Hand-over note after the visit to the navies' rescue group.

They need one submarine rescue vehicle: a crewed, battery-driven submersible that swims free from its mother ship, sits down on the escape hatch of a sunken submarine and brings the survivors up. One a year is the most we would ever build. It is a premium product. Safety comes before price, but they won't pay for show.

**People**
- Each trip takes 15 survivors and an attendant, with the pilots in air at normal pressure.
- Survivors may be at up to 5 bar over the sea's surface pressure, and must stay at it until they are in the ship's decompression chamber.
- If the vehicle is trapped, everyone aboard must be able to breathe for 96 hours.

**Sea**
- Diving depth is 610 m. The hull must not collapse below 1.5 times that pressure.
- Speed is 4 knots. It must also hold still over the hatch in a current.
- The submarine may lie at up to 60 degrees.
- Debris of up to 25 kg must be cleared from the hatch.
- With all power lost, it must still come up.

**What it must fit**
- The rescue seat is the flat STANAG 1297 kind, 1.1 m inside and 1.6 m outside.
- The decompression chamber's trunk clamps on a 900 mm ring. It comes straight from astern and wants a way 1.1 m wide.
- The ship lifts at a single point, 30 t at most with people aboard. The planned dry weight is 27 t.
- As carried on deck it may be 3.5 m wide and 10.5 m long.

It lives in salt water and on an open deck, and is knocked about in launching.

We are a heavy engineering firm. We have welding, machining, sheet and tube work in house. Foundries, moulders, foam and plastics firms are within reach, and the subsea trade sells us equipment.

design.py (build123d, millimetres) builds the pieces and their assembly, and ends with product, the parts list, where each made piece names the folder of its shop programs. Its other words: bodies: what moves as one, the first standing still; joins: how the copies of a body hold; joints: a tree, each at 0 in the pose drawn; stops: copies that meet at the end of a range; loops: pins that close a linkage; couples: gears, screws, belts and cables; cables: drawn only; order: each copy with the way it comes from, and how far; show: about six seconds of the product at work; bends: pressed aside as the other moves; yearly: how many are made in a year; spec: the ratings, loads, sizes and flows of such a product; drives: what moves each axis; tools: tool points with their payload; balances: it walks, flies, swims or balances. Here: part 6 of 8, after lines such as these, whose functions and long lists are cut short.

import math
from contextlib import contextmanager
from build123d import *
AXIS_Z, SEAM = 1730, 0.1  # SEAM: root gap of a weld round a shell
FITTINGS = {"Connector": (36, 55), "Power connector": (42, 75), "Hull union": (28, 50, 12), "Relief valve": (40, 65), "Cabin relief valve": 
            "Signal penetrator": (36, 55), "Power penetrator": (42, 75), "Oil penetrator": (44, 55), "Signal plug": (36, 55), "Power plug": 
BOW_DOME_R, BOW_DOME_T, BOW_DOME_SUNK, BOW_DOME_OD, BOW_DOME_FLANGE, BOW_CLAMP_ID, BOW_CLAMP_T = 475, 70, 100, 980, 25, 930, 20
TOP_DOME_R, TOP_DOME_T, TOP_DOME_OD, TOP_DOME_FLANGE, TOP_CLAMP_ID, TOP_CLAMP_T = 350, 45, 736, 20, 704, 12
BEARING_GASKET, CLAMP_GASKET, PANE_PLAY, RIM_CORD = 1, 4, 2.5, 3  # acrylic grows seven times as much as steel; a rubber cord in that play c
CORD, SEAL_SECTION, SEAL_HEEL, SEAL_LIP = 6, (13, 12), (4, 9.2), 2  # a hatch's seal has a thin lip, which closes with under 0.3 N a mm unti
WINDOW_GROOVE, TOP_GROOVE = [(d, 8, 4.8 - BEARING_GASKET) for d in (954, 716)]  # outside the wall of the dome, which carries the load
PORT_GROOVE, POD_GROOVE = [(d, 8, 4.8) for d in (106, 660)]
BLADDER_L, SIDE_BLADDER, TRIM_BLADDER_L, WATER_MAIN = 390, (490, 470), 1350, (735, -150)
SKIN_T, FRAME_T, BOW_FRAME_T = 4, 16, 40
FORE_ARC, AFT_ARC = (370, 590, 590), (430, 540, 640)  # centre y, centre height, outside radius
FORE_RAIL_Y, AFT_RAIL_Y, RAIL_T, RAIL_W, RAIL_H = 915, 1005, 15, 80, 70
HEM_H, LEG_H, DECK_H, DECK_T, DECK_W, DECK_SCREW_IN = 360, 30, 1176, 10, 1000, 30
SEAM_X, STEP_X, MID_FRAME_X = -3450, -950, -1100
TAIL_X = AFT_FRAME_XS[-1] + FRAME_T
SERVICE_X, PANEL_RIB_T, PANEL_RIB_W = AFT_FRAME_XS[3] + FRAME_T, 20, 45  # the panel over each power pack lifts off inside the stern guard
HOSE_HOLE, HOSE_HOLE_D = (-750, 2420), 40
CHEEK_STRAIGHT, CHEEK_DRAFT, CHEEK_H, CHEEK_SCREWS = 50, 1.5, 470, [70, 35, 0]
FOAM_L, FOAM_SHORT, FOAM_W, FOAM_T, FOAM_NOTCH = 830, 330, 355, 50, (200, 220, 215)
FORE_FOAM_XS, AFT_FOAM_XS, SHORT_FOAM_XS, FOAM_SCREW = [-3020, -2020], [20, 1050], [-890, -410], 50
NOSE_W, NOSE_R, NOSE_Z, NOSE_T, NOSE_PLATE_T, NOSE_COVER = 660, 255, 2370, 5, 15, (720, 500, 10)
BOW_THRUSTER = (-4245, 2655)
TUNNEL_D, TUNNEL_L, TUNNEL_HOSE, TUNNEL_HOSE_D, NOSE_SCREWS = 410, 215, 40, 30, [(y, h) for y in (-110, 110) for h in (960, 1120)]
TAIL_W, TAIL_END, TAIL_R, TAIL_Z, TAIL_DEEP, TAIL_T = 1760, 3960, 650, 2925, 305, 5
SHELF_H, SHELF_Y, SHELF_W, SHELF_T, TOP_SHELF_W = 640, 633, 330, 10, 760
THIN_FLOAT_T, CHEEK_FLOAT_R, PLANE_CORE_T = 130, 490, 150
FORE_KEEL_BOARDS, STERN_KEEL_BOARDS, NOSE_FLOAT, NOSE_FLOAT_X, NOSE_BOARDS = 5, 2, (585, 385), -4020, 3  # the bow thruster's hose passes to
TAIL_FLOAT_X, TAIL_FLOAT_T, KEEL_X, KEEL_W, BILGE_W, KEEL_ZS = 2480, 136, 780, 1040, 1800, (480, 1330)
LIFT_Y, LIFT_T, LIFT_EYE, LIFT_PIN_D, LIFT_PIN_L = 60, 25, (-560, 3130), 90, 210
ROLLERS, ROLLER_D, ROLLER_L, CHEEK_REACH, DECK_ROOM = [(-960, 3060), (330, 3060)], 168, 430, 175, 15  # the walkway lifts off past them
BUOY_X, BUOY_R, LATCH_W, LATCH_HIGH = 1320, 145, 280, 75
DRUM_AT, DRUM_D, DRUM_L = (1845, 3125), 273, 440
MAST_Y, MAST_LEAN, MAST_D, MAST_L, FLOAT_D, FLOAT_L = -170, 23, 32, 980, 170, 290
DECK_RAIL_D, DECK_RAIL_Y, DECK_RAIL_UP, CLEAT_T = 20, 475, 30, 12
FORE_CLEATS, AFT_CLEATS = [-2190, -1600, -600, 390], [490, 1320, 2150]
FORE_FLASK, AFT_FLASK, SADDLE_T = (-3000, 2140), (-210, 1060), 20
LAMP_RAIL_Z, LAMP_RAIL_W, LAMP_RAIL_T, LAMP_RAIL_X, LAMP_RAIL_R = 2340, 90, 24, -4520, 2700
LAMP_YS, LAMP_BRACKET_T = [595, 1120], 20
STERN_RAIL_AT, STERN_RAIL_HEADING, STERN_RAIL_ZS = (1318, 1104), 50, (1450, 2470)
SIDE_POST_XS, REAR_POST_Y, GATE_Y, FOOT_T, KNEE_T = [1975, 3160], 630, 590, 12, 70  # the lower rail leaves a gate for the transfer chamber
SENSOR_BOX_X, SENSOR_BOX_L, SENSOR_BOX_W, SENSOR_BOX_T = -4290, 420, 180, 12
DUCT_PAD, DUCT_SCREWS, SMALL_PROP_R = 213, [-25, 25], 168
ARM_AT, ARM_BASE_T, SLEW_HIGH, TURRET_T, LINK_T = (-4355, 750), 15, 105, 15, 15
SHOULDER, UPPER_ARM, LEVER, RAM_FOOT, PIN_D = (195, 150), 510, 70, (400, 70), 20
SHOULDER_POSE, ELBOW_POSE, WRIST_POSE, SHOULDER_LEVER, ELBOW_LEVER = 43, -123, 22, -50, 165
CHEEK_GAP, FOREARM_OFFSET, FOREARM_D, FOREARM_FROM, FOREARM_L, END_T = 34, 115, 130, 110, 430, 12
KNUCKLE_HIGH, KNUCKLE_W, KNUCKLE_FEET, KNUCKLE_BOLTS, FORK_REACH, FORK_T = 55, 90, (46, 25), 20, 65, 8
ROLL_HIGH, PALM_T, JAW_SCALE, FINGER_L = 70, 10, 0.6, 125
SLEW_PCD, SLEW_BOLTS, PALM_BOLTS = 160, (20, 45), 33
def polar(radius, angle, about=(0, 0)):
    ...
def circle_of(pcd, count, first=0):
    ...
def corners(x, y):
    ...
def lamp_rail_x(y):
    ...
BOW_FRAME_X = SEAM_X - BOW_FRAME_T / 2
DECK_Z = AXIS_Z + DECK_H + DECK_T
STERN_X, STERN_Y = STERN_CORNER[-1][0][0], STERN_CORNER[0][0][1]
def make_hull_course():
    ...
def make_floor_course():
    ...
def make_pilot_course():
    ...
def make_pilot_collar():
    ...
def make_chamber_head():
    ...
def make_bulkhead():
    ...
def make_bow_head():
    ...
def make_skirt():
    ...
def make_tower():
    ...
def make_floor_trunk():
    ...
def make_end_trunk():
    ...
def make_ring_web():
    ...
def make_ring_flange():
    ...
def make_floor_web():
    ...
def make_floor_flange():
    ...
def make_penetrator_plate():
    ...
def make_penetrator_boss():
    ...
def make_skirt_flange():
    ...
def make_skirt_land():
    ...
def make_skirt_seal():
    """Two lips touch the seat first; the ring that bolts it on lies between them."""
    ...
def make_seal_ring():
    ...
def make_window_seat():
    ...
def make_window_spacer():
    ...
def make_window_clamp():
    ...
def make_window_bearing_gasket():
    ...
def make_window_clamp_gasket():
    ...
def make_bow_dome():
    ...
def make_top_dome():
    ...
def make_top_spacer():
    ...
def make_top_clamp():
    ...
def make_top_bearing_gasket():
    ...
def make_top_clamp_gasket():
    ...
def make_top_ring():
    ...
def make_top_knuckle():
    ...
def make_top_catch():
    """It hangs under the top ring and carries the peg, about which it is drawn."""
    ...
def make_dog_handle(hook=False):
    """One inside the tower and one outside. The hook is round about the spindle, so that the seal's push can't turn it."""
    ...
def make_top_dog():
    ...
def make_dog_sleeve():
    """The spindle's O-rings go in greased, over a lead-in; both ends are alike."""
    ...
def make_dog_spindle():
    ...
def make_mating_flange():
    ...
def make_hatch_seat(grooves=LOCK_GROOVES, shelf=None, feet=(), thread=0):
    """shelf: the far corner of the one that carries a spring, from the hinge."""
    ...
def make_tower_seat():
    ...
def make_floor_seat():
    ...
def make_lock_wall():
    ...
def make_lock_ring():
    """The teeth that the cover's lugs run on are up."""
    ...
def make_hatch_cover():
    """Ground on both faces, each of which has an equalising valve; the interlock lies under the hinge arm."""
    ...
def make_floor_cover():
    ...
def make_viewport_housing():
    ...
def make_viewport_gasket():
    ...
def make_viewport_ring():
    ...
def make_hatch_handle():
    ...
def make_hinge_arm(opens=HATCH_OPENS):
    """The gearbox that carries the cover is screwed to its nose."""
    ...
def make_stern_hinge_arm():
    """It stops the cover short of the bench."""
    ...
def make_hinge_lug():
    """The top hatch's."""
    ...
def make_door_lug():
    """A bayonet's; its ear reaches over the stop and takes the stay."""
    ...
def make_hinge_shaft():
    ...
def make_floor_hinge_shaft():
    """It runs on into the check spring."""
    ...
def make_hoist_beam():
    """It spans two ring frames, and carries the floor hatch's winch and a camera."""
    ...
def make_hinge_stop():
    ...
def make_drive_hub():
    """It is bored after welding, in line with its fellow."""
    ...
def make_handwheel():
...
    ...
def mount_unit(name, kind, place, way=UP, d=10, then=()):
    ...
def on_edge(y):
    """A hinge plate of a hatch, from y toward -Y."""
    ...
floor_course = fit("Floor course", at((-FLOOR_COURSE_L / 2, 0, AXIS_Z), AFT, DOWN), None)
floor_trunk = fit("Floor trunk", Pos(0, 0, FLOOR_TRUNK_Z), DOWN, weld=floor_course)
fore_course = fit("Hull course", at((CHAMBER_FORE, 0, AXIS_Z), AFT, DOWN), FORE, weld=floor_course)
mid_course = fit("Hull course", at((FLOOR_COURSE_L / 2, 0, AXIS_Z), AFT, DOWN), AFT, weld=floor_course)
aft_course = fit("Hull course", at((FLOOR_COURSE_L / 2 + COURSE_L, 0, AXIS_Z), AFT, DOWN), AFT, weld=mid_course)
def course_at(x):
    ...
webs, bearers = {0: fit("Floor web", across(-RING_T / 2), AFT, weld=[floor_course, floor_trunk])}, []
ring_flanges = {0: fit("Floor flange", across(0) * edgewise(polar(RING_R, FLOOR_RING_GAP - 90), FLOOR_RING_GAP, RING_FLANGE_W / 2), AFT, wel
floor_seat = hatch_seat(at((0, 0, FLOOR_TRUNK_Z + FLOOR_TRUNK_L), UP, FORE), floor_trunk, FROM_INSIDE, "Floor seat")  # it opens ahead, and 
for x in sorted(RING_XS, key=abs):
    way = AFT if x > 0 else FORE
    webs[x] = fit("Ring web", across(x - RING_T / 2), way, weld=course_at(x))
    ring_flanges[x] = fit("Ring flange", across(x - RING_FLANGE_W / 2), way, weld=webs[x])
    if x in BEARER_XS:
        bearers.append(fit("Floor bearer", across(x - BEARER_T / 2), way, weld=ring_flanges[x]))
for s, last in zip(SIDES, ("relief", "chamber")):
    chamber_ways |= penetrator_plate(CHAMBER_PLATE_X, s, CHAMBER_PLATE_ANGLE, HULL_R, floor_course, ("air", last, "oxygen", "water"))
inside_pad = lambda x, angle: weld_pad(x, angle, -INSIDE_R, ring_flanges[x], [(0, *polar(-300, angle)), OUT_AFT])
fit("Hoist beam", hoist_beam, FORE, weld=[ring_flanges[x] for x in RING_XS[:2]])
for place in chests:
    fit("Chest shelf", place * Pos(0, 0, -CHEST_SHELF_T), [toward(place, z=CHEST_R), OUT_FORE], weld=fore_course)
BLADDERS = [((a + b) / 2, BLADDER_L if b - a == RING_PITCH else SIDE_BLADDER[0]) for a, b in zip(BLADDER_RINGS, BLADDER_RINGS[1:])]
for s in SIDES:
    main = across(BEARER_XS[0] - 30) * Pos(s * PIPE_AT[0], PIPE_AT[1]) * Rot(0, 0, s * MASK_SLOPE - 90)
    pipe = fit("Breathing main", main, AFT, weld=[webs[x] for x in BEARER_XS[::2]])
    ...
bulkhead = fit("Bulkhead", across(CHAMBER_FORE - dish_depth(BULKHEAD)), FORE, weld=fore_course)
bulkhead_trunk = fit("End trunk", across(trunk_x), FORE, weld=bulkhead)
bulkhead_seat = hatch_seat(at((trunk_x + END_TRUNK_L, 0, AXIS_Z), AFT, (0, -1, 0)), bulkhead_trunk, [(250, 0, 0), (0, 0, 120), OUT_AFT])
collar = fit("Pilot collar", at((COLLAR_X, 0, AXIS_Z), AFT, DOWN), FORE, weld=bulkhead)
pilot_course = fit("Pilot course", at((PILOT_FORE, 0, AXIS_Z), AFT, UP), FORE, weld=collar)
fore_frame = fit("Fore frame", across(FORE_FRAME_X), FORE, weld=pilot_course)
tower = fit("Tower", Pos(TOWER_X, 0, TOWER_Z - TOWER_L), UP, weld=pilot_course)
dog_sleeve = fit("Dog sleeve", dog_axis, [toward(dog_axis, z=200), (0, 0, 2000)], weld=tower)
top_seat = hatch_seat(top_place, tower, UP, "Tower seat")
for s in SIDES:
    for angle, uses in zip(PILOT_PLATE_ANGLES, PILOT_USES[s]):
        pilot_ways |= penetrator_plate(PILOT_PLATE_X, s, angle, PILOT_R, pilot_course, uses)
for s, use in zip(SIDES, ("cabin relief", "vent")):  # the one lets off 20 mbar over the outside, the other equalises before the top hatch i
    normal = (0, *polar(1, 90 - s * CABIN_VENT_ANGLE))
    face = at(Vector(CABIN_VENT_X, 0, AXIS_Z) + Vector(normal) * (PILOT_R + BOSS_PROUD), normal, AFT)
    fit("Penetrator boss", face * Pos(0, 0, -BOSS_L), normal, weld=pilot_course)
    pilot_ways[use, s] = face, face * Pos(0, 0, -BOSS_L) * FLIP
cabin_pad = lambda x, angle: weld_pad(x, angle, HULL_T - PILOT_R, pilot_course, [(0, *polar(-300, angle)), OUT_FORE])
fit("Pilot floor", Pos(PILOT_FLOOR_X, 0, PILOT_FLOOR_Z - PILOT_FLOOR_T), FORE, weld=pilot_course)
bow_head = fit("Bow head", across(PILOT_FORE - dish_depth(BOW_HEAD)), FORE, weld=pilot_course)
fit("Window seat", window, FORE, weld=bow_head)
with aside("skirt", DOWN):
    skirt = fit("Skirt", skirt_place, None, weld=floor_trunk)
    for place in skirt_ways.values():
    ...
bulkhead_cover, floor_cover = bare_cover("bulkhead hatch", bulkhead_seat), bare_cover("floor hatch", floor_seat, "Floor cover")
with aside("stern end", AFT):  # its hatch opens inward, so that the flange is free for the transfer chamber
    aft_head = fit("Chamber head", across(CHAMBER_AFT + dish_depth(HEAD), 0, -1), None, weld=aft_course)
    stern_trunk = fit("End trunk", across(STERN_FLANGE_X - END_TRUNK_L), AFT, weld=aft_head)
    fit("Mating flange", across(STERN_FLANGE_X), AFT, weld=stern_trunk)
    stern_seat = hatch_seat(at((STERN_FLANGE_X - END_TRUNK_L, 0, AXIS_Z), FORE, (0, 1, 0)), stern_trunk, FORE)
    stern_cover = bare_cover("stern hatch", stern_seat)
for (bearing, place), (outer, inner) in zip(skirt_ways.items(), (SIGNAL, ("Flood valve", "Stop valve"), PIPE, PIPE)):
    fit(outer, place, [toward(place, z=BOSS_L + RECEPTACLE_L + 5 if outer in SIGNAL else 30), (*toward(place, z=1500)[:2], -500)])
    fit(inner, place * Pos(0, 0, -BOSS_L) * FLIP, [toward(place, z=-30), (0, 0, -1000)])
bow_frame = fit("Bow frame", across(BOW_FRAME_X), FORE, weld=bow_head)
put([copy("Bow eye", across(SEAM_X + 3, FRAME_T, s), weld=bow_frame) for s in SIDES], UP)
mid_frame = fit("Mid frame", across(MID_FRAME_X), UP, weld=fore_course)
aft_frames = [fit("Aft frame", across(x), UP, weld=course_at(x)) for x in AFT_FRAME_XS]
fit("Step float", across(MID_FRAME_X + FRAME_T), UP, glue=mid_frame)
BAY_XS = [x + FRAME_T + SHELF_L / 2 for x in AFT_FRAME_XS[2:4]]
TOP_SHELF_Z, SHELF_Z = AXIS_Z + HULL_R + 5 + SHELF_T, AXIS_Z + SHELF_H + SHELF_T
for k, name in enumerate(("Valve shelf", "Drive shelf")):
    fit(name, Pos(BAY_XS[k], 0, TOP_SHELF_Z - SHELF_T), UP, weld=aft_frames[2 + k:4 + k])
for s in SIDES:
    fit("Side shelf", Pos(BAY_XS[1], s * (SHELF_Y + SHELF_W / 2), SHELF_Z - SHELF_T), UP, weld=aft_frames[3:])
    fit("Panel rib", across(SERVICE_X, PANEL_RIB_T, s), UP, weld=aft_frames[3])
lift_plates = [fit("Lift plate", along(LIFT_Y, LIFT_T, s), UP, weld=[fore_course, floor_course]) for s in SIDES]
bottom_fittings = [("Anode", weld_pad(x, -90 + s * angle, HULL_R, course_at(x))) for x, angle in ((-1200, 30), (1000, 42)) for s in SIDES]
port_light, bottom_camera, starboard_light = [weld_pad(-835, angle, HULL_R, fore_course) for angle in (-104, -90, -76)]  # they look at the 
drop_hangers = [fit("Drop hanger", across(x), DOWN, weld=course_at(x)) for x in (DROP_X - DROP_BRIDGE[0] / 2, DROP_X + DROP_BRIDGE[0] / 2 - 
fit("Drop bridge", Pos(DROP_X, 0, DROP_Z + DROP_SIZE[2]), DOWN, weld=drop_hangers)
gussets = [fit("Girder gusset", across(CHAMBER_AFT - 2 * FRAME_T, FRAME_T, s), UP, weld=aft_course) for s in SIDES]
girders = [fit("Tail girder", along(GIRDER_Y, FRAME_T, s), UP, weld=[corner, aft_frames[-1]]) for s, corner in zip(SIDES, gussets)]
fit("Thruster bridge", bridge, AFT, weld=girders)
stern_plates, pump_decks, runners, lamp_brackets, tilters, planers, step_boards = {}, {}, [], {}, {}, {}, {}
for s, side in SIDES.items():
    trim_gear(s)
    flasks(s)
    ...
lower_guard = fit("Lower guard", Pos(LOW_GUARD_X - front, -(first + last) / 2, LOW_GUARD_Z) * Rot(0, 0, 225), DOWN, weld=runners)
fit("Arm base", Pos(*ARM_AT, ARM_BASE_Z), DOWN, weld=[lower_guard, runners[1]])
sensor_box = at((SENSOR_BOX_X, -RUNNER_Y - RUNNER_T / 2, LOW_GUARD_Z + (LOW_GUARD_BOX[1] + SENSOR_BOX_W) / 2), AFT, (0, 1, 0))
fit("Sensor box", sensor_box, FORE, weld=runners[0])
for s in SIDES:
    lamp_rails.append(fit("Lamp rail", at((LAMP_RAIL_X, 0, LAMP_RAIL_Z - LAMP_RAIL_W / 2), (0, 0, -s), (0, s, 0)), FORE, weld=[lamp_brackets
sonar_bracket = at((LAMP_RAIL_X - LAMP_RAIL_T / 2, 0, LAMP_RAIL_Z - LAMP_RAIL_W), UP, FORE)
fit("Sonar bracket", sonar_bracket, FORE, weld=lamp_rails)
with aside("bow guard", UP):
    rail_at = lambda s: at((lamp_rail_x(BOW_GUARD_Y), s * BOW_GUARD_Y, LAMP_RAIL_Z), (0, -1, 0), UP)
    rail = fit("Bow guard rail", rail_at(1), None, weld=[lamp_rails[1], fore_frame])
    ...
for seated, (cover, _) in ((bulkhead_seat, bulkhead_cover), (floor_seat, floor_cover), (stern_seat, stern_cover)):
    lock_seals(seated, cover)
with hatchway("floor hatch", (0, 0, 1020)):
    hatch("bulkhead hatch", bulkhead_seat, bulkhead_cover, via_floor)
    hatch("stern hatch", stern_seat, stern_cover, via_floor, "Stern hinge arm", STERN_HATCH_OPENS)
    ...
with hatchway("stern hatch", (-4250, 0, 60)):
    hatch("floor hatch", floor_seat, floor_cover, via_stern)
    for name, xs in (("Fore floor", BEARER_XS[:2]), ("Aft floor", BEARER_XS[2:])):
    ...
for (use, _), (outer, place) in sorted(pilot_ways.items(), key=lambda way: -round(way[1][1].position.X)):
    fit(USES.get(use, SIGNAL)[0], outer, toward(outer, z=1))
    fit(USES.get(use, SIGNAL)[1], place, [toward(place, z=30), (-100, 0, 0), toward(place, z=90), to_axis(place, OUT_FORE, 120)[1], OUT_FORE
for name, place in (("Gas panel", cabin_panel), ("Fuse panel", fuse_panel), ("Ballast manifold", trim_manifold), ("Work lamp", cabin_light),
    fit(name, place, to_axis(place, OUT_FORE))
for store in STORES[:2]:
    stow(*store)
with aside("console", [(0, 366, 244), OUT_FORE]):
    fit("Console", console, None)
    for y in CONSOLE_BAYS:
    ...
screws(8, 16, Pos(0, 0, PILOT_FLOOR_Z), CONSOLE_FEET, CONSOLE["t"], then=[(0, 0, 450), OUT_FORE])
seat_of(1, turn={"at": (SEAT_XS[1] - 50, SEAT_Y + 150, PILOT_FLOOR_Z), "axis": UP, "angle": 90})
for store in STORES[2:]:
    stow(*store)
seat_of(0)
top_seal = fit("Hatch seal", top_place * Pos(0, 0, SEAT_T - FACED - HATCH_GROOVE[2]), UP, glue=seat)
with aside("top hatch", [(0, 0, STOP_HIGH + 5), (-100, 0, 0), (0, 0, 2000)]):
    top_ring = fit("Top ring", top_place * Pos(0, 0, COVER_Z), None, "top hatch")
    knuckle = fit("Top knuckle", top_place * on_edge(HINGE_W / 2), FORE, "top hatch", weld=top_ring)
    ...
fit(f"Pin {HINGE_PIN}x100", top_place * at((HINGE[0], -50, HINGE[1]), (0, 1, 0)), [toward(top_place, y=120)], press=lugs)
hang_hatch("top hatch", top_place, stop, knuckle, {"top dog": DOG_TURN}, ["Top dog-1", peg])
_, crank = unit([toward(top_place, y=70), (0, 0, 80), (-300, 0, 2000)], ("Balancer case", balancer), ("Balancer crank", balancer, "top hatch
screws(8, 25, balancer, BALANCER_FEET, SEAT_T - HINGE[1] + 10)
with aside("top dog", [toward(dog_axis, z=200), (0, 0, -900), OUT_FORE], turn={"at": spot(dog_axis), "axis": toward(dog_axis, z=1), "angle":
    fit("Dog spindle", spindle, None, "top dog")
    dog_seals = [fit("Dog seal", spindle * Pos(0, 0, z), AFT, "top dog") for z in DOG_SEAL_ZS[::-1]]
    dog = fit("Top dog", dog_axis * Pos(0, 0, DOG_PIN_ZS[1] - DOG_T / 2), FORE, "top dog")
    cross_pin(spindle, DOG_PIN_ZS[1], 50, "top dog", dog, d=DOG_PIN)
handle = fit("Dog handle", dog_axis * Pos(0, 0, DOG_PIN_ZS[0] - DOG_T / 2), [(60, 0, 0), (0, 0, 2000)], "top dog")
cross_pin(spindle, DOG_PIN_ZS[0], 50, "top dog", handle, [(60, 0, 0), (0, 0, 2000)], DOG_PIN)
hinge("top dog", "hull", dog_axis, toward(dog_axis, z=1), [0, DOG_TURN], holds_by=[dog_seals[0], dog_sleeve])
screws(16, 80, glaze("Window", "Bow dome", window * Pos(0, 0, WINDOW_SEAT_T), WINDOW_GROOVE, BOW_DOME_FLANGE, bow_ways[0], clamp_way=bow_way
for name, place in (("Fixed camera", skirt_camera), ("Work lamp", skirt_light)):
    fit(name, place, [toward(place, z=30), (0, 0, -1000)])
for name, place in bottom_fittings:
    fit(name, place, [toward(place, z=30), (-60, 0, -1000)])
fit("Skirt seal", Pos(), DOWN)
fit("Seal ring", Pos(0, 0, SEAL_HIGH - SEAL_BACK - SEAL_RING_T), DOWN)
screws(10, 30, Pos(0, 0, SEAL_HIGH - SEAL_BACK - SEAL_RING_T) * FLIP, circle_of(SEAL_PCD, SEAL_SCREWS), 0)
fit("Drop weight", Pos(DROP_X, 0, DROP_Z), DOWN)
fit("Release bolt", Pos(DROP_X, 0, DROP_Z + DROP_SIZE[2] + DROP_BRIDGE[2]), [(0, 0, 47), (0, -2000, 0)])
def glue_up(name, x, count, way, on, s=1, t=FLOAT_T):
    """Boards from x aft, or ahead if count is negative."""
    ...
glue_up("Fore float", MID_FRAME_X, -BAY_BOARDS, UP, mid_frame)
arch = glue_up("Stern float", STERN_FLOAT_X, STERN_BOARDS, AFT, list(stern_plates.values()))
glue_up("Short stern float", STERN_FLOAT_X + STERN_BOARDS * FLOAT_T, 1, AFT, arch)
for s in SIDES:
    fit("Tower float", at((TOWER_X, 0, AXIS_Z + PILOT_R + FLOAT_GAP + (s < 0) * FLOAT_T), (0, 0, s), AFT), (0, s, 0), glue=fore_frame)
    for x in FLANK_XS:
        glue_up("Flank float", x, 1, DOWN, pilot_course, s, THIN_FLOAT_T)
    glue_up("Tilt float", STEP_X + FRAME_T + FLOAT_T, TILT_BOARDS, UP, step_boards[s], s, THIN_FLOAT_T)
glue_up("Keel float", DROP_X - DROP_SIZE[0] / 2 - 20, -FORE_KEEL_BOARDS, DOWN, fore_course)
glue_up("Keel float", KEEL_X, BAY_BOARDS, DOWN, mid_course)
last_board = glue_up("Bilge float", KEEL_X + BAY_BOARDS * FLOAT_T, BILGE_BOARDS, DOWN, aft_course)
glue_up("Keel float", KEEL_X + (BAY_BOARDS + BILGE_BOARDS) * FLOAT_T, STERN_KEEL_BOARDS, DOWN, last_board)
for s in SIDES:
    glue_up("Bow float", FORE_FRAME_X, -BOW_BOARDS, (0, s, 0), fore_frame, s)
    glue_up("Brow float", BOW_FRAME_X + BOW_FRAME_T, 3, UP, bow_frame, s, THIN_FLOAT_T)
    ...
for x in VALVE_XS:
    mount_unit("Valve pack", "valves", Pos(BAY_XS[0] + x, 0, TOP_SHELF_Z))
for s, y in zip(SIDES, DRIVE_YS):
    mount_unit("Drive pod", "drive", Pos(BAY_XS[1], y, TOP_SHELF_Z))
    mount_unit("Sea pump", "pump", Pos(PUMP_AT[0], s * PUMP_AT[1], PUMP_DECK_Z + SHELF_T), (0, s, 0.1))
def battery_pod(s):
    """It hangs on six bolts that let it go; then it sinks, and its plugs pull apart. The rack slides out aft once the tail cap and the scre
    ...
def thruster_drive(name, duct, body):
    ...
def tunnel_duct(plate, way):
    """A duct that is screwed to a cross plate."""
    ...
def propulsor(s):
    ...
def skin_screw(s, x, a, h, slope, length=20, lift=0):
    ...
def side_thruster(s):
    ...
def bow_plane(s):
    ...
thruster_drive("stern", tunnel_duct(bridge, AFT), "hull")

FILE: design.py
with aside("nose", FORE):
    floor_place = at((BOW_THRUSTER[0], 0, BOW_THRUSTER[1] - DUCT_PAD), DOWN, AFT)
    floor = fit("Nose floor", floor_place, None)
    back = across(BOW_FRAME_X - NOSE_PLATE_T) * Pos(0, NOSE_BACK_H)
    nose_sides = [fit("Nose side", along(NOSE_INSIDE / 2, NOSE_T, s, *BOW_THRUSTER), (0, s, 0), weld=floor) for s in SIDES]
    fit("Nose back", back, AFT, weld=nose_sides)
    bow_duct = tunnel_duct(floor_place, UP)
    for s, plate in zip(SIDES, nose_sides):
        fit("Tunnel", at((BOW_THRUSTER[0], s * NOSE_W / 2, BOW_THRUSTER[1]), (0, -s, 0), AFT), (0, s, 0), weld=plate)
    fit("Tunnel grommet", places["Tunnel"][0] * at((TUNNEL_D / 2, 0, TUNNEL_HOSE), (1, 0, 0)), [(15, 0, 0), (0, 0, 2000)], snap="Tunnel-1")
    wrap = fit("Nose wrap", at((BOW_THRUSTER[0] - NOSE_R, NOSE_W / 2, NOSE_Z), AFT, UP), (-1, 0, 1), weld=nose_sides)
    fit("Nose cover", Pos((BOW_THRUSTER[0] + BOW_FRAME_X) / 2, 0, BOW_THRUSTER[1] + NOSE_R), UP, weld=wrap)
    for k in range(NOSE_BOARDS):
        fit("Nose float", at((NOSE_FLOAT_X + k * THIN_FLOAT_T, (NOSE_INSIDE - NOSE_FLOAT[0]) / 2, BOW_THRUSTER[1] + NOSE_R - NOSE_T - NOSE_FLOAT[1] / 2), AFT, (0, 1, 0)), DOWN, glue=[wrap, nose_sides[1]])
    thruster_drive("bow", bow_duct, "hull")
screws(10, 55, across(BOW_FRAME_X), NOSE_SCREWS, BOW_FRAME_T)

for s, side in SIDES.items():
    out, name = (0, s, 0), side.capitalize()
    battery_pod(s)
    propulsor(s)
    glue_up("Cheek float", BOW_FRAME_X, -2, [(0, 0, 160), (0, s * 1500, 0)], bow_frame, s)
    fit(name + " cheek", at((SEAM_X, s * FORE_ARC[0], AXIS_Z + FORE_ARC[1]), FORE, (0, -1, 0)), [(-25, 0, 0), (0, 0, 160), (0, s * 1500, 0)])
    for slope in CHEEK_SCREWS:
        skin_screw(s, SEAM_X - BOW_FRAME_T / 4, *polar(FORE_ARC[2], slope, FORE_ARC[:2]), slope, lift=0.7)
    for part, arc, x0, spots in (("fore", FORE_ARC, SEAM_X + 2, FORE_SKIN), ("aft", AFT_ARC, STEP_X, AFT_SKIN)):
        fit(f"{name} {part} shoulder", at((x0, s * (arc[0] + arc[2]), AXIS_Z + HEM_H), (0, -s, 0), UP), out)
        for x, where in spots:
            skin_screw(s, x, *where)
    fit(name + " step blend", across(STEP_X - SEAM, 0, -1), out, glue=f"{name} aft shoulder-1")
    nz = (HOSE_HOLE[1] - AXIS_Z - AFT_ARC[1]) / AFT_ARC[2]
    ny = math.sqrt(1 - nz**2)
    fit("Grommet", at((HOSE_HOLE[0], s * (AFT_ARC[0] + AFT_ARC[2] * ny), HOSE_HOLE[1]), (0, s * ny, nz)), (0, s * ny, nz), snap=f"{name} aft shoulder-1")
    blocks = [("Buoyancy block", x, FOAM_L, FORE_RAIL_Y, 1) for x in FORE_FOAM_XS] + [("Buoyancy block", x, FOAM_L, AFT_RAIL_Y, -1) for x in AFT_FOAM_XS]
    for piece, x, length, y, notch in blocks + [("Short buoyancy block", x, FOAM_SHORT, AFT_RAIL_Y, 1) for x in SHORT_FOAM_XS]:
        fit(piece, along(y + RAIL_T, FOAM_T, s, x, AXIS_Z) * (Pos() if notch > 0 else Pos(length, 0, FOAM_T) * Rot(0, 180, 0)), out)
        screws(10, 65, at((0, s * (y + RAIL_T), AXIS_Z + RAIL_H), out, AFT), [(hole, 0) for hole in foam_screws(x, length)], FOAM_T)
    side_thruster(s)
    bow_plane(s)

# Stern guard
rails, rail_feet, posts = [], {}, {}
for z in STERN_RAIL_ZS:
    for s in SIDES:
        place = at((STERN_RAIL_AT[0], s * STERN_RAIL_AT[1], z), (0, 0, s), (*polar(1, s * STERN_RAIL_HEADING), 0))
        lower = z == STERN_RAIL_ZS[0]
        rail = fit("Lower stern rail", place, (0, s, 0), weld=pump_decks[s]) if lower else fit("Stern rail", place, UP, weld=rails + posts[s] + [rail_feet[s]])
        rails += [] if lower else [rail]
        if lower:
            spots = [Pos(x, s * STERN_Y, z) for x in SIDE_POST_XS] + [Pos(STERN_X, s * REAR_POST_Y, z) * Rot(0, 0, 90)]
            posts[s] = [fit("Stern post", where, UP, weld=rail) for where in spots]
            with aside(SIDES[s] + " rail foot", (0, s, 0)):
                foot = fit("Rail foot", along(AFT_ARC[0] + AFT_ARC[2], FOOT_T, s, FOOT_SKIN[0][0], AXIS_Z), None)
                rail_feet[s] = fit("Rail knee", at((0, 0, STERN_RAIL_ZS[1] - s * KNEE_T / 2), (0, 0, s), AFT), (0, s, 0), weld=foot)
            for x, where in FOOT_SKIN:
                skin_screw(s, x, *where, 30, FOOT_T)

# Walkway, lift fitting, buoy, tether mast and tail
fit("Lift pin", at((LIFT_EYE[0], -LIFT_PIN_L / 2, LIFT_EYE[1]), (0, 1, 0)), (0, 1, 0), weld=lift_plates)
for x, z in ROLLERS:
    bollard = fit("Tow bollard", at((x, -ROLLER_L / 2, z), (0, 1, 0)), (0, 1, 0), weld=lift_plates)
    for s in SIDES:
        fit("Bollard cheek", along(ROLLER_L / 2 - FRAME_T - 10, FRAME_T, s, x, z), [(0, s * 40, 0), (0, 0, 2000)], weld=bollard)
deck = Pos(0, 0, DECK_Z)

for part, xs in (("Fore", FORE_CLEATS), ("Aft", AFT_CLEATS)):
    with aside(part.lower() + " walkway", UP):
        plate = fit(part + " walkway", deck * Pos(0, 0, -DECK_T), None)
        for s in SIDES:
            over_deck = lambda x: across(x) * Pos(s * DECK_RAIL_Y, DECK_H + DECK_T + DECK_RAIL_UP)
            cleats = [copy("Rail cleat", over_deck(x), weld=plate) for x in xs]
            put(cleats, UP)
            fit(part + " deck rail", over_deck(xs[0]), AFT, weld=cleats)
screws(8, 25, deck, FORE_DECK_SCREWS + AFT_DECK_SCREWS, 0)
with aside("tail", UP):
    wall = fit("Tail wall", at((TAIL_X, -TAIL_W / 2, TAIL_Z), (0, 1, 0), AFT), None)
    top = fit("Tail top", Pos(0, 0, TAIL_Z), UP, weld=wall)
    for s in SIDES:
        fit("Tail cheek", across(TAIL_X, TAIL_T, s), FORE, weld=[wall, top])
        board = top
        for k in range(2):
            board = fit("Tail float", at((0, 0, TAIL_Z - (k + (s > 0)) * TAIL_FLOAT_T), (0, 0, s), AFT), DOWN, glue=board)
screws(8, 20, Pos(0, 0, TAIL_Z), TAIL_SCREWS, TAIL_T)
base = fit("Drum base", deck * Pos(DRUM_AT[0], 0), UP)
screws(8, 20, deck, DRUM_FEET, DECK_T)
saddles = [fit("Drum saddle", along(DRUM_L / 4, DECK_T, s, *DRUM_AT), UP, weld=base) for s in SIDES]
lean = (polar(1, 90 - MAST_LEAN)[0], 0, polar(1, 90 - MAST_LEAN)[1])
drum = fit("Tether drum", at((DRUM_AT[0], -DRUM_L / 2, DRUM_AT[1]), (0, 1, 0), lean), UP, weld=saddles)
mast_place = at((DRUM_AT[0], MAST_Y, DRUM_AT[1]), lean) * Pos(0, 0, DRUM_D / 2 - 26)
mast = fit("Tether mast", mast_place, lean, weld=drum)
fit("Tether float", mast_place * Pos(0, 0, MAST_L - FLOAT_L), lean, glue=mast)
mount_unit("Buoy latch", "latch", deck * Pos(BUOY_X, 0), UP, 8)
fit("Marker buoy", deck * Pos(BUOY_X, 0, LATCH_HIGH), UP)

# The power packs and their panels go in last, and come out with the guard and all else in place
for s, side in SIDES.items():
    mount_unit("Power pack", "power", Pos(BAY_XS[1], s * (SHELF_Y + SHELF_W / 2), SHELF_Z))
    with aside(side + " service panel", UP):
        cover = fit(side.capitalize() + " service panel", at((SERVICE_X + 1, s * (AFT_ARC[0] + AFT_ARC[2]), AXIS_Z + HEM_H), (0, -s, 0), UP), None)
        fit(side.capitalize() + " tail blend", across(TAIL_X + SEAM), AFT, glue=cover)
    for x, where in SERVICE_SKIN:
        skin_screw(s, x, *where)

# When all welding is done, the bladders are passed in through the hatches rolled up, and opened out under floors and benches; 1200 l and 240 for trim
for s in SIDES:
    for x, length in BLADDERS:
        put([copy("Ballast bladder" if length == BLADDER_L else "Side bladder", across(x - length / 2, length, s), rests=course_at(x))], None, in_place="opened")
put([copy("Trim bladder", across(PILOT_FLOOR_X - TRIM_BLADDER_L / 2), rests=pilot_course)], None, in_place="opened")

# Lamps and sensors
LAMPS = [at((lamp_rail_x(y), s * y, LAMP_RAIL_Z), UP, (*polar(1, 180 - s * 20), 0)) for s in SIDES for y in LAMP_YS]
for place in LAMPS:
    unit(UP, ("Lamp", place), ("Lamp glass", place * at((70, 0, 100), (1, 0, 0))))
fit("Sonar", sonar_bracket * Pos(SONAR_XS[0], 0, 15), UP)
fit("Camera", sonar_bracket * Pos(SONAR_XS[1], 0) * FLIP, DOWN)
fit("Camera", at(spot(sensor_box, 0, SENSOR_BOX_W / 2, 130), UP, FORE), [(0, 0, 30), (0, -2000, 0)])

# The arm: X reaches ahead, Y is up, Z is across
slew = Pos(*ARM_AT, ARM_BASE_Z + ARM_BASE_T)
turret = at((*ARM_AT, ARM_BASE_Z + ARM_BASE_T + SLEW_HIGH + TURRET_T), (0, 1, 0), FORE)
upper = turret * Pos(*SHOULDER) * Rot(0, 0, SHOULDER_POSE)
forearm = upper * Pos(UPPER_ARM, 0) * Rot(0, 0, ELBOW_POSE)
CHEEK_ZS, PLATE_Z = (-CHEEK_GAP / 2 - LINK_T, CHEEK_GAP / 2), CHEEK_GAP / 2 + LINK_T + 0.5
STARBOARD, PORT = (0, 1, 0), (0, -1, 0)


def cheeks(name, frame, eye, body, base, way):
    pair = [fit(name, frame * Pos(0, 0, z), way, body, weld=base) for z in CHEEK_ZS]
    for z, cheek, side in zip(CHEEK_ZS, pair, (PORT, STARBOARD)):
        fit("Arm bush", frame * Pos(*eye, z), side, body, press=cheek)
    return pair


def ram(name, foot, eye, link_body, link_cheeks):
    """A cylinder from the upper arm to the lever on the next link."""
    a, b = Vector(spot(upper, *foot)), Vector(spot(eye))
    way = tuple((b - a).normalized())
    pair = unit([toward(upper, y=math.copysign(150, foot[1])), (0, -600, 0), (-2000, 0, 0)], ("Ram barrel", at(a, STARBOARD, way), name + " barrel"), ("Ram rod", at(b, STARBOARD, way), name + " rod"))
    fit("Pin 20x60", eye * Pos(0, 0, 30) * FLIP, PORT, link_body, press=link_cheeks)
    hinge(name + " barrel", "shoulder", at(a), STARBOARD)
    joints.append({"name": name + " rod", "type": "slide", "on": name + " barrel", "moves": name + " rod", "at": spot(eye), "axis": way})
    loops.append({"between": [name + " rod", link_body], "at": spot(eye), "axis": STARBOARD})
    return pair


def knuckle_joint(name, foot, on, pose, limits):
    """A wrist actuator and its fork; gives the face that carries what comes next."""
    pivot = foot * Pos(0, 0, KNUCKLE_HIGH) * Rot(0, pose, 0)
    pair = unit(toward(foot, z=1), ("Knuckle case", foot, on), ("Knuckle output", pivot, name))
    screws(6, 20, foot, KNUCKLE_HOLES, 10, on)
    with aside(name + " fork", toward(pivot, z=1)):
        base = fit("Fork base", pivot * Pos(0, 0, FORK_REACH) * Rot(0, 0, 90), None, name)
        for y in (KNUCKLE_W / 2 + FORK_T, -KNUCKLE_W / 2):
            fit("Fork cheek", pivot * on_edge(y), toward(pivot, z=-1), name, weld=base)
    for s in SIDES:
        screws(6, 16, pivot * at((0, s * KNUCKLE_W / 2, 0), (0, s, 0), (1, 0, 0)), circle_of(2 * KNUCKLE_BOLTS, 4), FORK_T, name)
    hinge(name, on, pivot, toward(pivot, y=1), limits)
    drive(name, pair, 250, 300, 45)
    return pivot * Pos(0, 0, FORK_REACH + END_T) * Rot(0, 0, 90)


FROM_AHEAD = [(0, 0, 200), (-2000, 0, 0)]
slew_pair = unit(FROM_AHEAD, ("Slew case", slew), ("Slew output", slew, "slew"))
screws(8, 25, slew, SLEW_HOLES, 12, then=FROM_AHEAD)
with aside("turret", FROM_AHEAD):
    turret_cheeks = cheeks("Turret cheek", turret, SHOULDER, "slew", fit("Turret plate", slew * Pos(0, 0, SLEW_HIGH), None, "slew"), UP)
screws(8, 30, slew, corners(*SLEW_BOLTS), SLEW_HIGH + TURRET_T, "slew")
shoulder_ram = ram("shoulder ram", RAM_FEET[0], turret * Pos(*polar(LEVER, SHOULDER_LEVER, SHOULDER)), "slew", turret_cheeks)
with aside("upper arm", STARBOARD):
    arm_plate = fit("Upper arm plate", upper * Pos(0, 0, PLATE_Z), None, "shoulder")
    arm_pins = [fit("Pin 20x95", upper * Pos(*point, -PLATE_Z - LINK_T), PORT, "shoulder", press=arm_plate) for point in [(0, 0), (UPPER_ARM, 0), *RAM_FEET]]
limb = lambda u: forearm * at((u, FOREARM_OFFSET, 0), (1, 0, 0), (0, 1, 0))
with aside("forearm", PORT):
    pipe = fit("Forearm", limb(FOREARM_FROM), None, "elbow")
    fit("Forearm end", limb(FOREARM_FROM + FOREARM_L), toward(forearm, x=1), "elbow", weld=pipe)
    end = fit("Forearm end", limb(FOREARM_FROM - END_T), toward(forearm, x=-1), "elbow", weld=pipe)
    elbow_cheeks = cheeks("Elbow cheek", forearm, (0, 0), "elbow", end, toward(forearm, x=-1))
    elbow_ram = ram("elbow ram", RAM_FEET[1], forearm * Pos(*polar(LEVER, ELBOW_LEVER)), "elbow", elbow_cheeks)
fit("Upper arm plate", upper * Pos(0, 0, -PLATE_Z - LINK_T), PORT, "shoulder", press=arm_pins)
hinge("slew", "hull", slew, UP, [-60, 60])
hinge("shoulder", "slew", upper, STARBOARD, [-20 - SHOULDER_POSE, 100 - SHOULDER_POSE])
hinge("elbow", "shoulder", forearm, STARBOARD, [-135 - ELBOW_POSE, -15 - ELBOW_POSE])
drive("slew", slew_pair, 600, 750, 30)
drive("shoulder", shoulder_ram, 750, 765, 30)  # at the shortest lever, 29 mm: 26.4 kN of push
drive("elbow", elbow_ram, 450, 465, 30)  # and 16.1 kN of pull
wrist = knuckle_joint("wrist pitch", limb(FOREARM_FROM + FOREARM_L + END_T), "elbow", WRIST_POSE, [-60 - WRIST_POSE, 60 - WRIST_POSE])
roll = knuckle_joint("wrist yaw", wrist, "wrist pitch", 0, [-60, 60])
reach, palm_place = toward(roll, z=1), roll * Pos(0, 0, ROLL_HIGH)
roll_pair = unit(reach, ("Roll case", roll, "wrist yaw"), ("Roll output", roll, "wrist roll"))
screws(6, 20, roll, KNUCKLE_HOLES, 10, "wrist yaw")
with aside("palm", reach):
    fit("Fixed finger", palm_place * Pos(0, 0, PALM_T) * on_edge(FORK_T + 2), reach, "wrist roll", weld=fit("Palm", palm_place, None, "wrist roll"))
screws(5, 20, palm_place, [(0, -PALM_BOLTS), (0, PALM_BOLTS)], PALM_T, "wrist roll")
jaw_foot = palm_place * Pos(0, 0, PALM_T)
jaw = jaw_foot * Pos(0, 0, KNUCKLE_HIGH * JAW_SCALE)
jaw_pair = unit([toward(roll, z=8), toward(roll, y=400)], ("Jaw case", jaw_foot, "wrist roll"), ("Jaw output", jaw, "jaw"))
screws(4, 12, jaw_foot, JAW_HOLES, 10 * JAW_SCALE, "wrist roll")
for s in SIDES:
    fit("Finger", jaw * on_edge(s * KNUCKLE_W * JAW_SCALE / 2 + (s > 0) * FORK_T), toward(jaw, y=s), "jaw")
    screws(4, 12, jaw * at((0, s * KNUCKLE_W * JAW_SCALE / 2, 0), (0, s, 0), (1, 0, 0)), circle_of(2 * KNUCKLE_BOLTS * JAW_SCALE, 4), FORK_T, "jaw")
hinge("wrist roll", "wrist yaw", roll, reach)
hinge("jaw", "wrist roll", jaw, toward(jaw, y=1), [0, 50])
drive("wrist roll", roll_pair, 100, 130, 180)
drive("jaw", jaw_pair, 55, 70, 30)


def copies(name, piece):
    return [place * piece for place in places[name]]


if __name__ == "__main__":
    assembly = Compound(children=[
        *copies("Floor course", make_floor_course()),  # Floor course
        *copies("Floor trunk", make_floor_trunk()),  # Floor trunk
        *copies("Hull course", make_hull_course()),  # Hull course
        *copies("Floor web", make_floor_web()),  # Floor web
        *copies("Floor flange", make_floor_flange()),  # Floor flange
        *copies("Hatch seat", make_hatch_seat()),  # Hatch seat
        *copies("Floor seat", make_floor_seat()),  # Floor seat
        *copies("Lock wall", make_lock_wall()),  # Lock wall
        *copies("Lock ring", make_lock_ring()),  # Lock ring
        *copies("Hinge lug", make_hinge_lug()),  # Hinge lug
        *copies("Door lug", make_door_lug()),  # Door lug
        *copies("Hinge bush", make_hinge_bush()),  # Hinge bush
        *copies("Hinge shaft", make_hinge_shaft()),  # Hinge shaft
        *copies("Floor hinge shaft", make_floor_hinge_shaft()),  # Floor hinge shaft
        *copies("Check spring case", make_check_spring_case()),  # Check spring case
        *copies("Check spring hub", make_check_spring_hub()),  # Check spring hub
        *copies("Interlock case", make_interlock_case()),  # Interlock case
        *copies("Interlock bolt", make_interlock_bolt()),  # Interlock bolt
        *copies("Hinge stop", make_hinge_stop()),  # Hinge stop
        *copies("Ring web", make_ring_web()),  # Ring web
        *copies("Ring flange", make_ring_flange()),  # Ring flange
        *copies("Floor bearer", make_floor_bearer()),  # Floor bearer
        *copies("Penetrator plate", make_penetrator_plate()),  # Penetrator plate
        *copies("Weld pad", make_weld_pad()),  # Weld pad
        *copies("Ballast bladder", make_ballast_bladder()),  # Ballast bladder
        *copies("Side bladder", make_side_bladder()),  # Side bladder
        *copies("Breathing main", make_breathing_main()),  # Breathing main
        *copies("Bulkhead", make_bulkhead()),  # Bulkhead
        *copies("End trunk", make_end_trunk()),  # End trunk
        *copies("Inner lock seal", make_inner_lock_seal()),  # Inner lock seal
        *copies("Outer lock seal", make_outer_lock_seal()),  # Outer lock seal
        *copies("Hatch cover", make_hatch_cover()),  # Hatch cover
        *copies("Hatch handle", make_hatch_handle()),  # Hatch handle
        *copies("Stop valve", make_stop_valve()),  # Stop valve
        *copies("Hinge arm", make_hinge_arm()),  # Hinge arm
        *copies("Stay plunger", make_stay_plunger()),  # Stay plunger
        *copies("Gearbox case", make_gearbox_case()),  # Gearbox case
        *copies("Gearbox output", make_gearbox_output()),  # Gearbox output
        *copies("Gearbox spindle", make_gearbox_spindle()),  # Gearbox spindle
        *copies("Handwheel", make_handwheel()),  # Handwheel
        *copies("End washer", make_end_washer()),  # End washer
        *copies("Floor cover", make_floor_cover()),  # Floor cover
        *copies("Viewport seal", make_o_ring(PORT_GROOVE[0] - PORT_GROOVE[1], CORD)),  # Viewport seal
        *copies("Viewport housing", make_viewport_housing()),  # Viewport housing
        *copies("Viewport", make_viewport()),  # Viewport
        *copies("Viewport gasket", make_viewport_gasket()),  # Viewport gasket
        *copies("Viewport ring", make_viewport_ring()),  # Viewport ring
        *copies("Fore floor", make_fore_floor()),  # Fore floor
        *copies("Aft floor", make_aft_floor()),  # Aft floor
        *copies("Bench", make_bench()),  # Bench
        *copies("Back cushion", make_back_cushion()),  # Back cushion
        *copies("Connector", make_fitting(*FITTINGS["Connector"])),  # Connector
        *copies("Fixed camera", make_fixed_camera()),  # Fixed camera
        *copies("Hatch hoist", make_hatch_hoist()),  # Hatch hoist
        *copies("Hoist beam", make_hoist_beam()),  # Hoist beam
        *copies("Chest shelf", make_chest_shelf()),  # Chest shelf
        *copies("Absorbent chest", make_absorbent_chest()),  # Absorbent chest
        *copies("Absorbent case", make_absorbent_case()),  # Absorbent case
        *copies("Mask outlet", make_mask_outlet()),  # Mask outlet
        *copies("Work lamp", make_work_lamp()),  # Work lamp
        *copies("Chamber scrubber", make_chamber_scrubber()),  # Chamber scrubber
        *copies("Gas panel", make_gas_panel()),  # Gas panel
        *copies("Extinguisher", make_extinguisher()),  # Extinguisher
        *copies("Ballast manifold", make_ballast_manifold()),  # Ballast manifold
        *copies("Mask set", make_mask_set()),  # Mask set
        *copies("Ladder", make_ladder()),  # Ladder
        *copies("Chamber head", make_chamber_head()),  # Chamber head
        *copies("Mating flange", make_mating_flange()),  # Mating flange
        *copies("Stern hinge arm", make_stern_hinge_arm()),  # Stern hinge arm
        *copies("Pilot collar", make_pilot_collar()),  # Pilot collar
        *copies("Pilot course", make_pilot_course()),  # Pilot course
        *copies("Fore frame", make_fore_frame()),  # Fore frame
        *copies("Tower", make_tower()),  # Tower
        *copies("Dog sleeve", make_dog_sleeve()),  # Dog sleeve
        *copies("Tower seat", make_tower_seat()),  # Tower seat
        *copies("Pilot floor", make_pilot_floor()),  # Pilot floor
        *copies("Trim bladder", make_trim_bladder()),  # Trim bladder
        *copies("Bow head", make_bow_head()),  # Bow head
        *copies("Window seat", make_window_seat()),  # Window seat
        *copies("Skirt", make_skirt()),  # Skirt
        *copies("Penetrator boss", make_penetrator_boss()),  # Penetrator boss
        *copies("Skirt flange", make_skirt_flange()),  # Skirt flange
        *copies("Skirt land", make_skirt_land()),  # Skirt land
        *copies("Flood valve", make_fitting(*FITTINGS["Flood valve"])),  # Flood valve

        *copies("Hull union", make_fitting(*FITTINGS["Hull union"])),  # Hull union
        *copies("Bow frame", make_bow_frame()),  # Bow frame
        *copies("Bow eye", make_bow_eye()),  # Bow eye
        *copies("Mid frame", make_mid_frame()),  # Mid frame
        *copies("Aft frame", make_aft_frame()),  # Aft frame
        *copies("Step float", make_step_float()),  # Step float
        *copies("Valve shelf", make_valve_shelf()),  # Valve shelf
        *copies("Drive shelf", make_drive_shelf()),  # Drive shelf
        *copies("Side shelf", make_side_shelf()),  # Side shelf
        *copies("Panel rib", make_panel_rib()),  # Panel rib
        *copies("Lift plate", make_lift_plate()),  # Lift plate
        *copies("Drop hanger", make_drop_hanger()),  # Drop hanger
        *copies("Drop bridge", make_drop_bridge()),  # Drop bridge
        *copies("Girder gusset", make_girder_gusset()),  # Girder gusset
        *copies("Tail girder", make_tail_girder()),  # Tail girder
        *copies("Thruster bridge", make_thruster_bridge()),  # Thruster bridge
        *copies("Pod hanger", make_pod_hanger()),  # Pod hanger
        *copies("Plain bush", make_plain_bush()),  # Plain bush
        *copies("Trim stop", make_trim_stop()),  # Trim stop
        *copies("Trim block", make_trim_block()),  # Trim block
        *copies("Trim carrier", make_trim_carrier()),  # Trim carrier
        *copies("Rod bush", make_rod_bush()),  # Rod bush
        *copies("Lead nut", make_lead_nut()),  # Lead nut
        *copies("Lead screw", make_lead_screw()),  # Lead screw
        *copies("Thrust housing ring", make_thrust_housing_ring()),  # Thrust housing ring
        *copies("Thrust shaft ring", make_thrust_shaft_ring()),  # Thrust shaft ring
        *copies("Trim rod", make_trim_rod()),  # Trim rod
        *copies("Hydraulic motor", make_hydraulic_motor()),  # Hydraulic motor
        *copies("Hydraulic motor shaft", make_hydraulic_motor_shaft()),  # Hydraulic motor shaft
        *copies("Pilot saddle", make_pilot_saddle()),  # Pilot saddle
        *copies("Flask saddle", make_flask_saddle()),  # Flask saddle
        *copies("Fore flask", make_flask(FORE_FLASK[1])),  # Fore flask
        *copies("Strap cushion", make_strap_cushion()),  # Strap cushion
        *copies("Flask valve", make_fitting(*FITTINGS["Flask valve"])),  # Flask valve
        *copies("Flask band", make_flask_band()),  # Flask band
        *copies("Flask strap", make_flask_strap()),  # Flask strap
        *copies("Aft flask", make_flask(AFT_FLASK[1])),  # Aft flask
        *copies("Pod strut", make_pod_strut()),  # Pod strut
        *copies("Fore side rail", make_fore_side_rail()),  # Fore side rail
        *copies("Aft side rail", make_aft_side_rail()),  # Aft side rail
        *copies("Top float", make_top_float()),  # Top float
        *copies("Side float", make_side_float()),  # Side float
        *copies("Tilt mount", make_tilt_mount()),  # Tilt mount
        *copies("Actuator case", make_actuator_case()),  # Actuator case
        *copies("Actuator shaft", make_actuator_shaft()),  # Actuator shaft
        *copies("Plane actuator case", make_plane_actuator_case()),  # Plane actuator case
        *copies("Plane actuator shaft", make_plane_actuator_shaft()),  # Plane actuator shaft
        *copies("Stock bush", make_stock_bush()),  # Stock bush
        *copies("Plane frame", make_plane_frame()),  # Plane frame
        *copies("Plane mount", make_plane_mount()),  # Plane mount
        *copies("Stern plate", make_stern_plate()),  # Stern plate
        *copies("Pump deck", make_pump_deck()),  # Pump deck
        *copies("Runner gusset", make_runner_gusset()),  # Runner gusset
        *copies("Guard runner", make_guard_runner()),  # Guard runner
        *copies("Pod steady", make_pod_steady()),  # Pod steady
        *copies("Lamp bracket", make_lamp_bracket()),  # Lamp bracket
        *copies("Lower guard", make_lower_guard()),  # Lower guard
        *copies("Arm base", make_arm_base()),  # Arm base
        *copies("Sensor box", make_sensor_box()),  # Sensor box
        *copies("Lamp rail", make_lamp_rail()),  # Lamp rail
        *copies("Sonar bracket", make_sonar_bracket()),  # Sonar bracket
        *copies("Bow guard rail", make_bow_guard_rail()),  # Bow guard rail
        *copies("Guard bar", make_guard_bar()),  # Guard bar
        *copies("Power connector", make_fitting(*FITTINGS["Power connector"])),  # Power connector
        *copies("Signal penetrator", make_penetrator(*FITTINGS["Signal penetrator"])),  # Signal penetrator
        *copies("Signal plug", make_plug(*FITTINGS["Signal plug"])),  # Signal plug
        *copies("Power penetrator", make_penetrator(*FITTINGS["Power penetrator"])),  # Power penetrator
        *copies("Power plug", make_plug(*FITTINGS["Power plug"])),  # Power plug
        *copies("Oil penetrator", make_penetrator(*FITTINGS["Oil penetrator"])),  # Oil penetrator
        *copies("Oil plug", make_plug(*FITTINGS["Oil plug"])),  # Oil plug
        *copies("Fuse panel", make_fuse_panel()),  # Fuse panel
        *copies("Scrubber", make_scrubber()),  # Scrubber
        *copies("Hand pump", make_hand_pump()),  # Hand pump
        *copies("Emergency battery", make_emergency_battery()),  # Emergency battery
        *copies("Console", make_console()),  # Console
        *copies("Standoff", make_hexagon_standoff_male_standoff()),  # Standoff
        *copies("Valve driver board", make_valve_driver_board()),  # Valve driver board
        *copies("Joystick", make_joystick()),  # Joystick
        *copies("Panel nut", make_panel_nut()),  # Panel nut
        *copies("Stop button", make_stop_button()),  # Stop button
        *copies("Monitor", make_monitor()),  # Monitor
        *copies("Pilot seat", make_pilot_seat()),  # Pilot seat
        *copies("Relief valve", make_fitting(*FITTINGS["Relief valve"])),  # Relief valve
        *copies("Cabin relief valve", make_fitting(*FITTINGS["Cabin relief valve"])),  # Cabin relief valve
        *copies("Hatch seal", make_hatch_seal()),  # Hatch seal
        *copies("Top ring", make_top_ring()),  # Top ring
        *copies("Top knuckle", make_top_knuckle()),  # Top knuckle
        *copies("Top catch", make_top_catch()),  # Top catch
        *copies("Dog screw", make_dog_screw()),  # Dog screw
        *copies("Top seal", make_o_ring(TOP_GROOVE[0] - TOP_GROOVE[1], CORD)),  # Top seal
        *copies("Top bearing gasket", make_top_bearing_gasket()),  # Top bearing gasket
        *copies("Top spacer", make_top_spacer()),  # Top spacer
        *copies("Top dome", make_top_dome()),  # Top dome
        *copies("Top centring ring", make_o_ring(TOP_DOME_OD, RIM_CORD)),  # Top centring ring
        *copies("Top clamp gasket", make_top_clamp_gasket()),  # Top clamp gasket
        *copies("Top clamp", make_top_clamp()),  # Top clamp
        *copies("Balancer case", make_balancer_case()),  # Balancer case
        *copies("Balancer crank", make_balancer_crank()),  # Balancer crank
        *copies("Dog spindle", make_dog_spindle()),  # Dog spindle
        *copies("Dog seal", make_o_ring(20, 3)),  # Dog seal
        *copies("Top dog", make_top_dog()),  # Top dog
        *copies("Dog handle", make_dog_handle()),  # Dog handle
        *copies("Window seal", make_o_ring(WINDOW_GROOVE[0] - WINDOW_GROOVE[1], CORD)),  # Window seal
        *copies("Window bearing gasket", make_window_bearing_gasket()),  # Window bearing gasket
        *copies("Window spacer", make_window_spacer()),  # Window spacer
        *copies("Bow dome", make_bow_dome()),  # Bow dome
        *copies("Window centring ring", make_o_ring(BOW_DOME_OD, RIM_CORD)),  # Window centring ring
        *copies("Window clamp gasket", make_window_clamp_gasket()),  # Window clamp gasket
        *copies("Window clamp", make_window_clamp()),  # Window clamp
        *copies("Anode", make_anode()),  # Anode
        *copies("Skirt seal", make_skirt_seal()),  # Skirt seal
        *copies("Seal ring", make_seal_ring()),  # Seal ring
        *copies("Drop weight", make_drop_weight()),  # Drop weight
        *copies("Release bolt", make_release_bolt()),  # Release bolt
        *copies("Fore float", make_fore_float()),  # Fore float
        *copies("Stern float", make_stern_float()),  # Stern float
        *copies("Short stern float", make_short_stern_float()),  # Short stern float
        *copies("Tower float", make_tower_float()),  # Tower float
        *copies("Flank float", make_flank_float()),  # Flank float
        *copies("Tilt float", make_tilt_float()),  # Tilt float
        *copies("Keel float", make_keel_float()),  # Keel float
        *copies("Bilge float", make_bilge_float()),  # Bilge float
        *copies("Bow float", make_bow_float()),  # Bow float
        *copies("Brow float", make_brow_float()),  # Brow float
        *copies("Tank front", make_tank_front()),  # Tank front
        *copies("Tank back", make_tank_back()),  # Tank back
        *copies("Tank valve end", make_tank_valve_end()),  # Tank valve end
        *copies("Tank end", make_tank_end()),  # Tank end
        *copies("Tank valve", make_fitting(*FITTINGS["Tank valve"])),  # Tank valve
        *copies("Shoulder float", make_shoulder_float()),  # Shoulder float
        *copies("Thin shoulder float", make_thin_shoulder_float()),  # Thin shoulder float
        *copies("Valve pack", make_valve_pack()),  # Valve pack
        *copies("Drive pod", make_drive_pod()),  # Drive pod
        *copies("Sea pump", make_sea_pump()),  # Sea pump
        *copies("Thruster duct", make_thruster_duct()),  # Thruster duct
        *copies("Thruster propeller", make_thruster_propeller()),  # Thruster propeller
        *copies("Lock washer", make_lock_washer()),  # Lock washer
        *copies("Nose floor", make_nose_floor()),  # Nose floor
        *copies("Nose side", make_nose_side()),  # Nose side
        *copies("Nose back", make_nose_back()),  # Nose back
        *copies("Tunnel", make_tunnel()),  # Tunnel
        *copies("Tunnel grommet", make_tunnel_grommet()),  # Tunnel grommet
        *copies("Nose wrap", make_nose_wrap()),  # Nose wrap
        *copies("Nose cover", make_nose_cover()),  # Nose cover
        *copies("Nose float", make_nose_float()),  # Nose float
        *copies("Pod tube", make_pod_tube()),  # Pod tube
        *copies("Pod rib", make_pod_rib()),  # Pod rib
        *copies("Hanger rib", make_hanger_rib()),  # Hanger rib
        *copies("Pod flange", make_pod_flange()),  # Pod flange
        *copies("Rack stop", make_rack_stop()),  # Rack stop
        *copies("Battery tray", make_battery_tray()),  # Battery tray
        *copies("Rack end", make_rack_end()),  # Rack end
        *copies("Rack gusset", make_rack_gusset()),  # Rack gusset
        *copies("Battery module", make_battery_module()),  # Battery module
        *copies("Cap flange", make_cap_flange()),  # Cap flange
        *copies("Pod nose", make_pod_nose()),  # Pod nose
        *copies("Pod seal", make_o_ring(POD_GROOVE[0] - POD_GROOVE[1], CORD)),  # Pod seal
        *copies("Pod tail", make_pod_tail()),  # Pod tail
        *copies("Pod jacket", make_pod_jacket()),  # Pod jacket
        *copies("Fender rail", make_fender_rail()),  # Fender rail
        *copies("Fender", make_fender()),  # Fender
        *copies("Swivel beam", make_swivel_beam()),  # Swivel beam
        *copies("Beam end", make_beam_end()),  # Beam end
        *copies("Pivot pin", make_pivot_pin()),  # Pivot pin
        *copies("Motor housing", make_motor_housing()),  # Motor housing
        *copies("Swivel yoke", make_swivel_yoke()),  # Swivel yoke
        *copies("Drive hub", make_drive_hub()),  # Drive hub
        *copies("Stator", make_stator()),  # Stator
        *copies("Stator spacer", make_stator_spacer()),  # Stator spacer
        *copies("Resolver stator", make_resolver_stator()),  # Resolver stator
        *copies("Fore cap", make_fore_cap()),  # Fore cap
        *copies("Cap seal", make_o_ring(210, 4)),  # Cap seal
        *copies("Bearing shim", make_bearing_shim()),  # Bearing shim
        *copies("Compensator", make_compensator()),  # Compensator
        *copies("Motor shaft", make_motor_shaft()),  # Motor shaft
        *copies("Rotor", make_rotor()),  # Rotor
        *copies("Resolver rotor", make_resolver_rotor()),  # Resolver rotor
        *copies("Bearing inner", make_bearing_inner()),  # Bearing inner
        *copies("Bearing outer", make_bearing_outer()),  # Bearing outer
        *copies("Aft cap", make_aft_cap()),  # Aft cap
        *copies("Shaft seal", make_shaft_seal()),  # Shaft seal
        *copies("Nozzle", make_nozzle()),  # Nozzle
        *copies("Propeller hub", make_propeller_hub()),  # Propeller hub
        *copies("Propeller blade", make_propeller_blade()),  # Propeller blade
        *copies("Cheek float", make_cheek_float()),  # Cheek float
        *copies("Port cheek", make_port_cheek()),  # Port cheek
        *copies("Port fore shoulder", make_port_fore_shoulder()),  # Port fore shoulder
        *copies("Port aft shoulder", make_port_aft_shoulder()),  # Port aft shoulder
        *copies("Port step blend", make_port_step_blend()),  # Port step blend
        *copies("Grommet", make_grommet()),  # Grommet
        *copies("Buoyancy block", make_buoyancy_block()),  # Buoyancy block
        *copies("Short buoyancy block", make_short_buoyancy_block()),  # Short buoyancy block
        *copies("Tilt crank", make_tilt_crank()),  # Tilt crank
        *copies("Plane stock", make_plane_stock()),  # Plane stock
        *copies("Plane spar", make_plane_spar()),  # Plane spar
        *copies("Plane end", make_plane_end()),  # Plane end
        *copies("Plane core", make_plane_core()),  # Plane core
        *copies("Plane skin", make_plane_skin()),  # Plane skin
        *copies("Starboard cheek", make_starboard_cheek()),  # Starboard cheek
        *copies("Starboard fore shoulder", make_starboard_fore_shoulder()),  # Starboard fore shoulder
        *copies("Starboard aft shoulder", make_starboard_aft_shoulder()),  # Starboard aft shoulder
        *copies("Starboard step blend", make_starboard_step_blend()),  # Starboard step blend
        *copies("Lower stern rail", make_lower_stern_rail()),  # Lower stern rail
        *copies("Stern post", make_stern_post()),  # Stern post
        *copies("Rail foot", make_rail_foot()),  # Rail foot
        *copies("Rail knee", make_rail_knee()),  # Rail knee
        *copies("Stern rail", make_stern_rail()),  # Stern rail
        *copies("Fore walkway", make_fore_walkway()),  # Fore walkway
        *copies("Rail cleat", make_rail_cleat()),  # Rail cleat
        *copies("Fore deck rail", make_fore_deck_rail()),  # Fore deck rail
        *copies("Aft walkway", make_aft_walkway()),  # Aft walkway
        *copies("Aft deck rail", make_aft_deck_rail()),  # Aft deck rail
        *copies("Lift pin", make_lift_pin()),  # Lift pin
        *copies("Tow bollard", make_tow_bollard()),  # Tow bollard
        *copies("Bollard cheek", make_bollard_cheek()),  # Bollard cheek
        *copies("Tail wall", make_tail_wall()),  # Tail wall
        *copies("Tail top", make_tail_top()),  # Tail top
        *copies("Tail cheek", make_tail_cheek()),  # Tail cheek
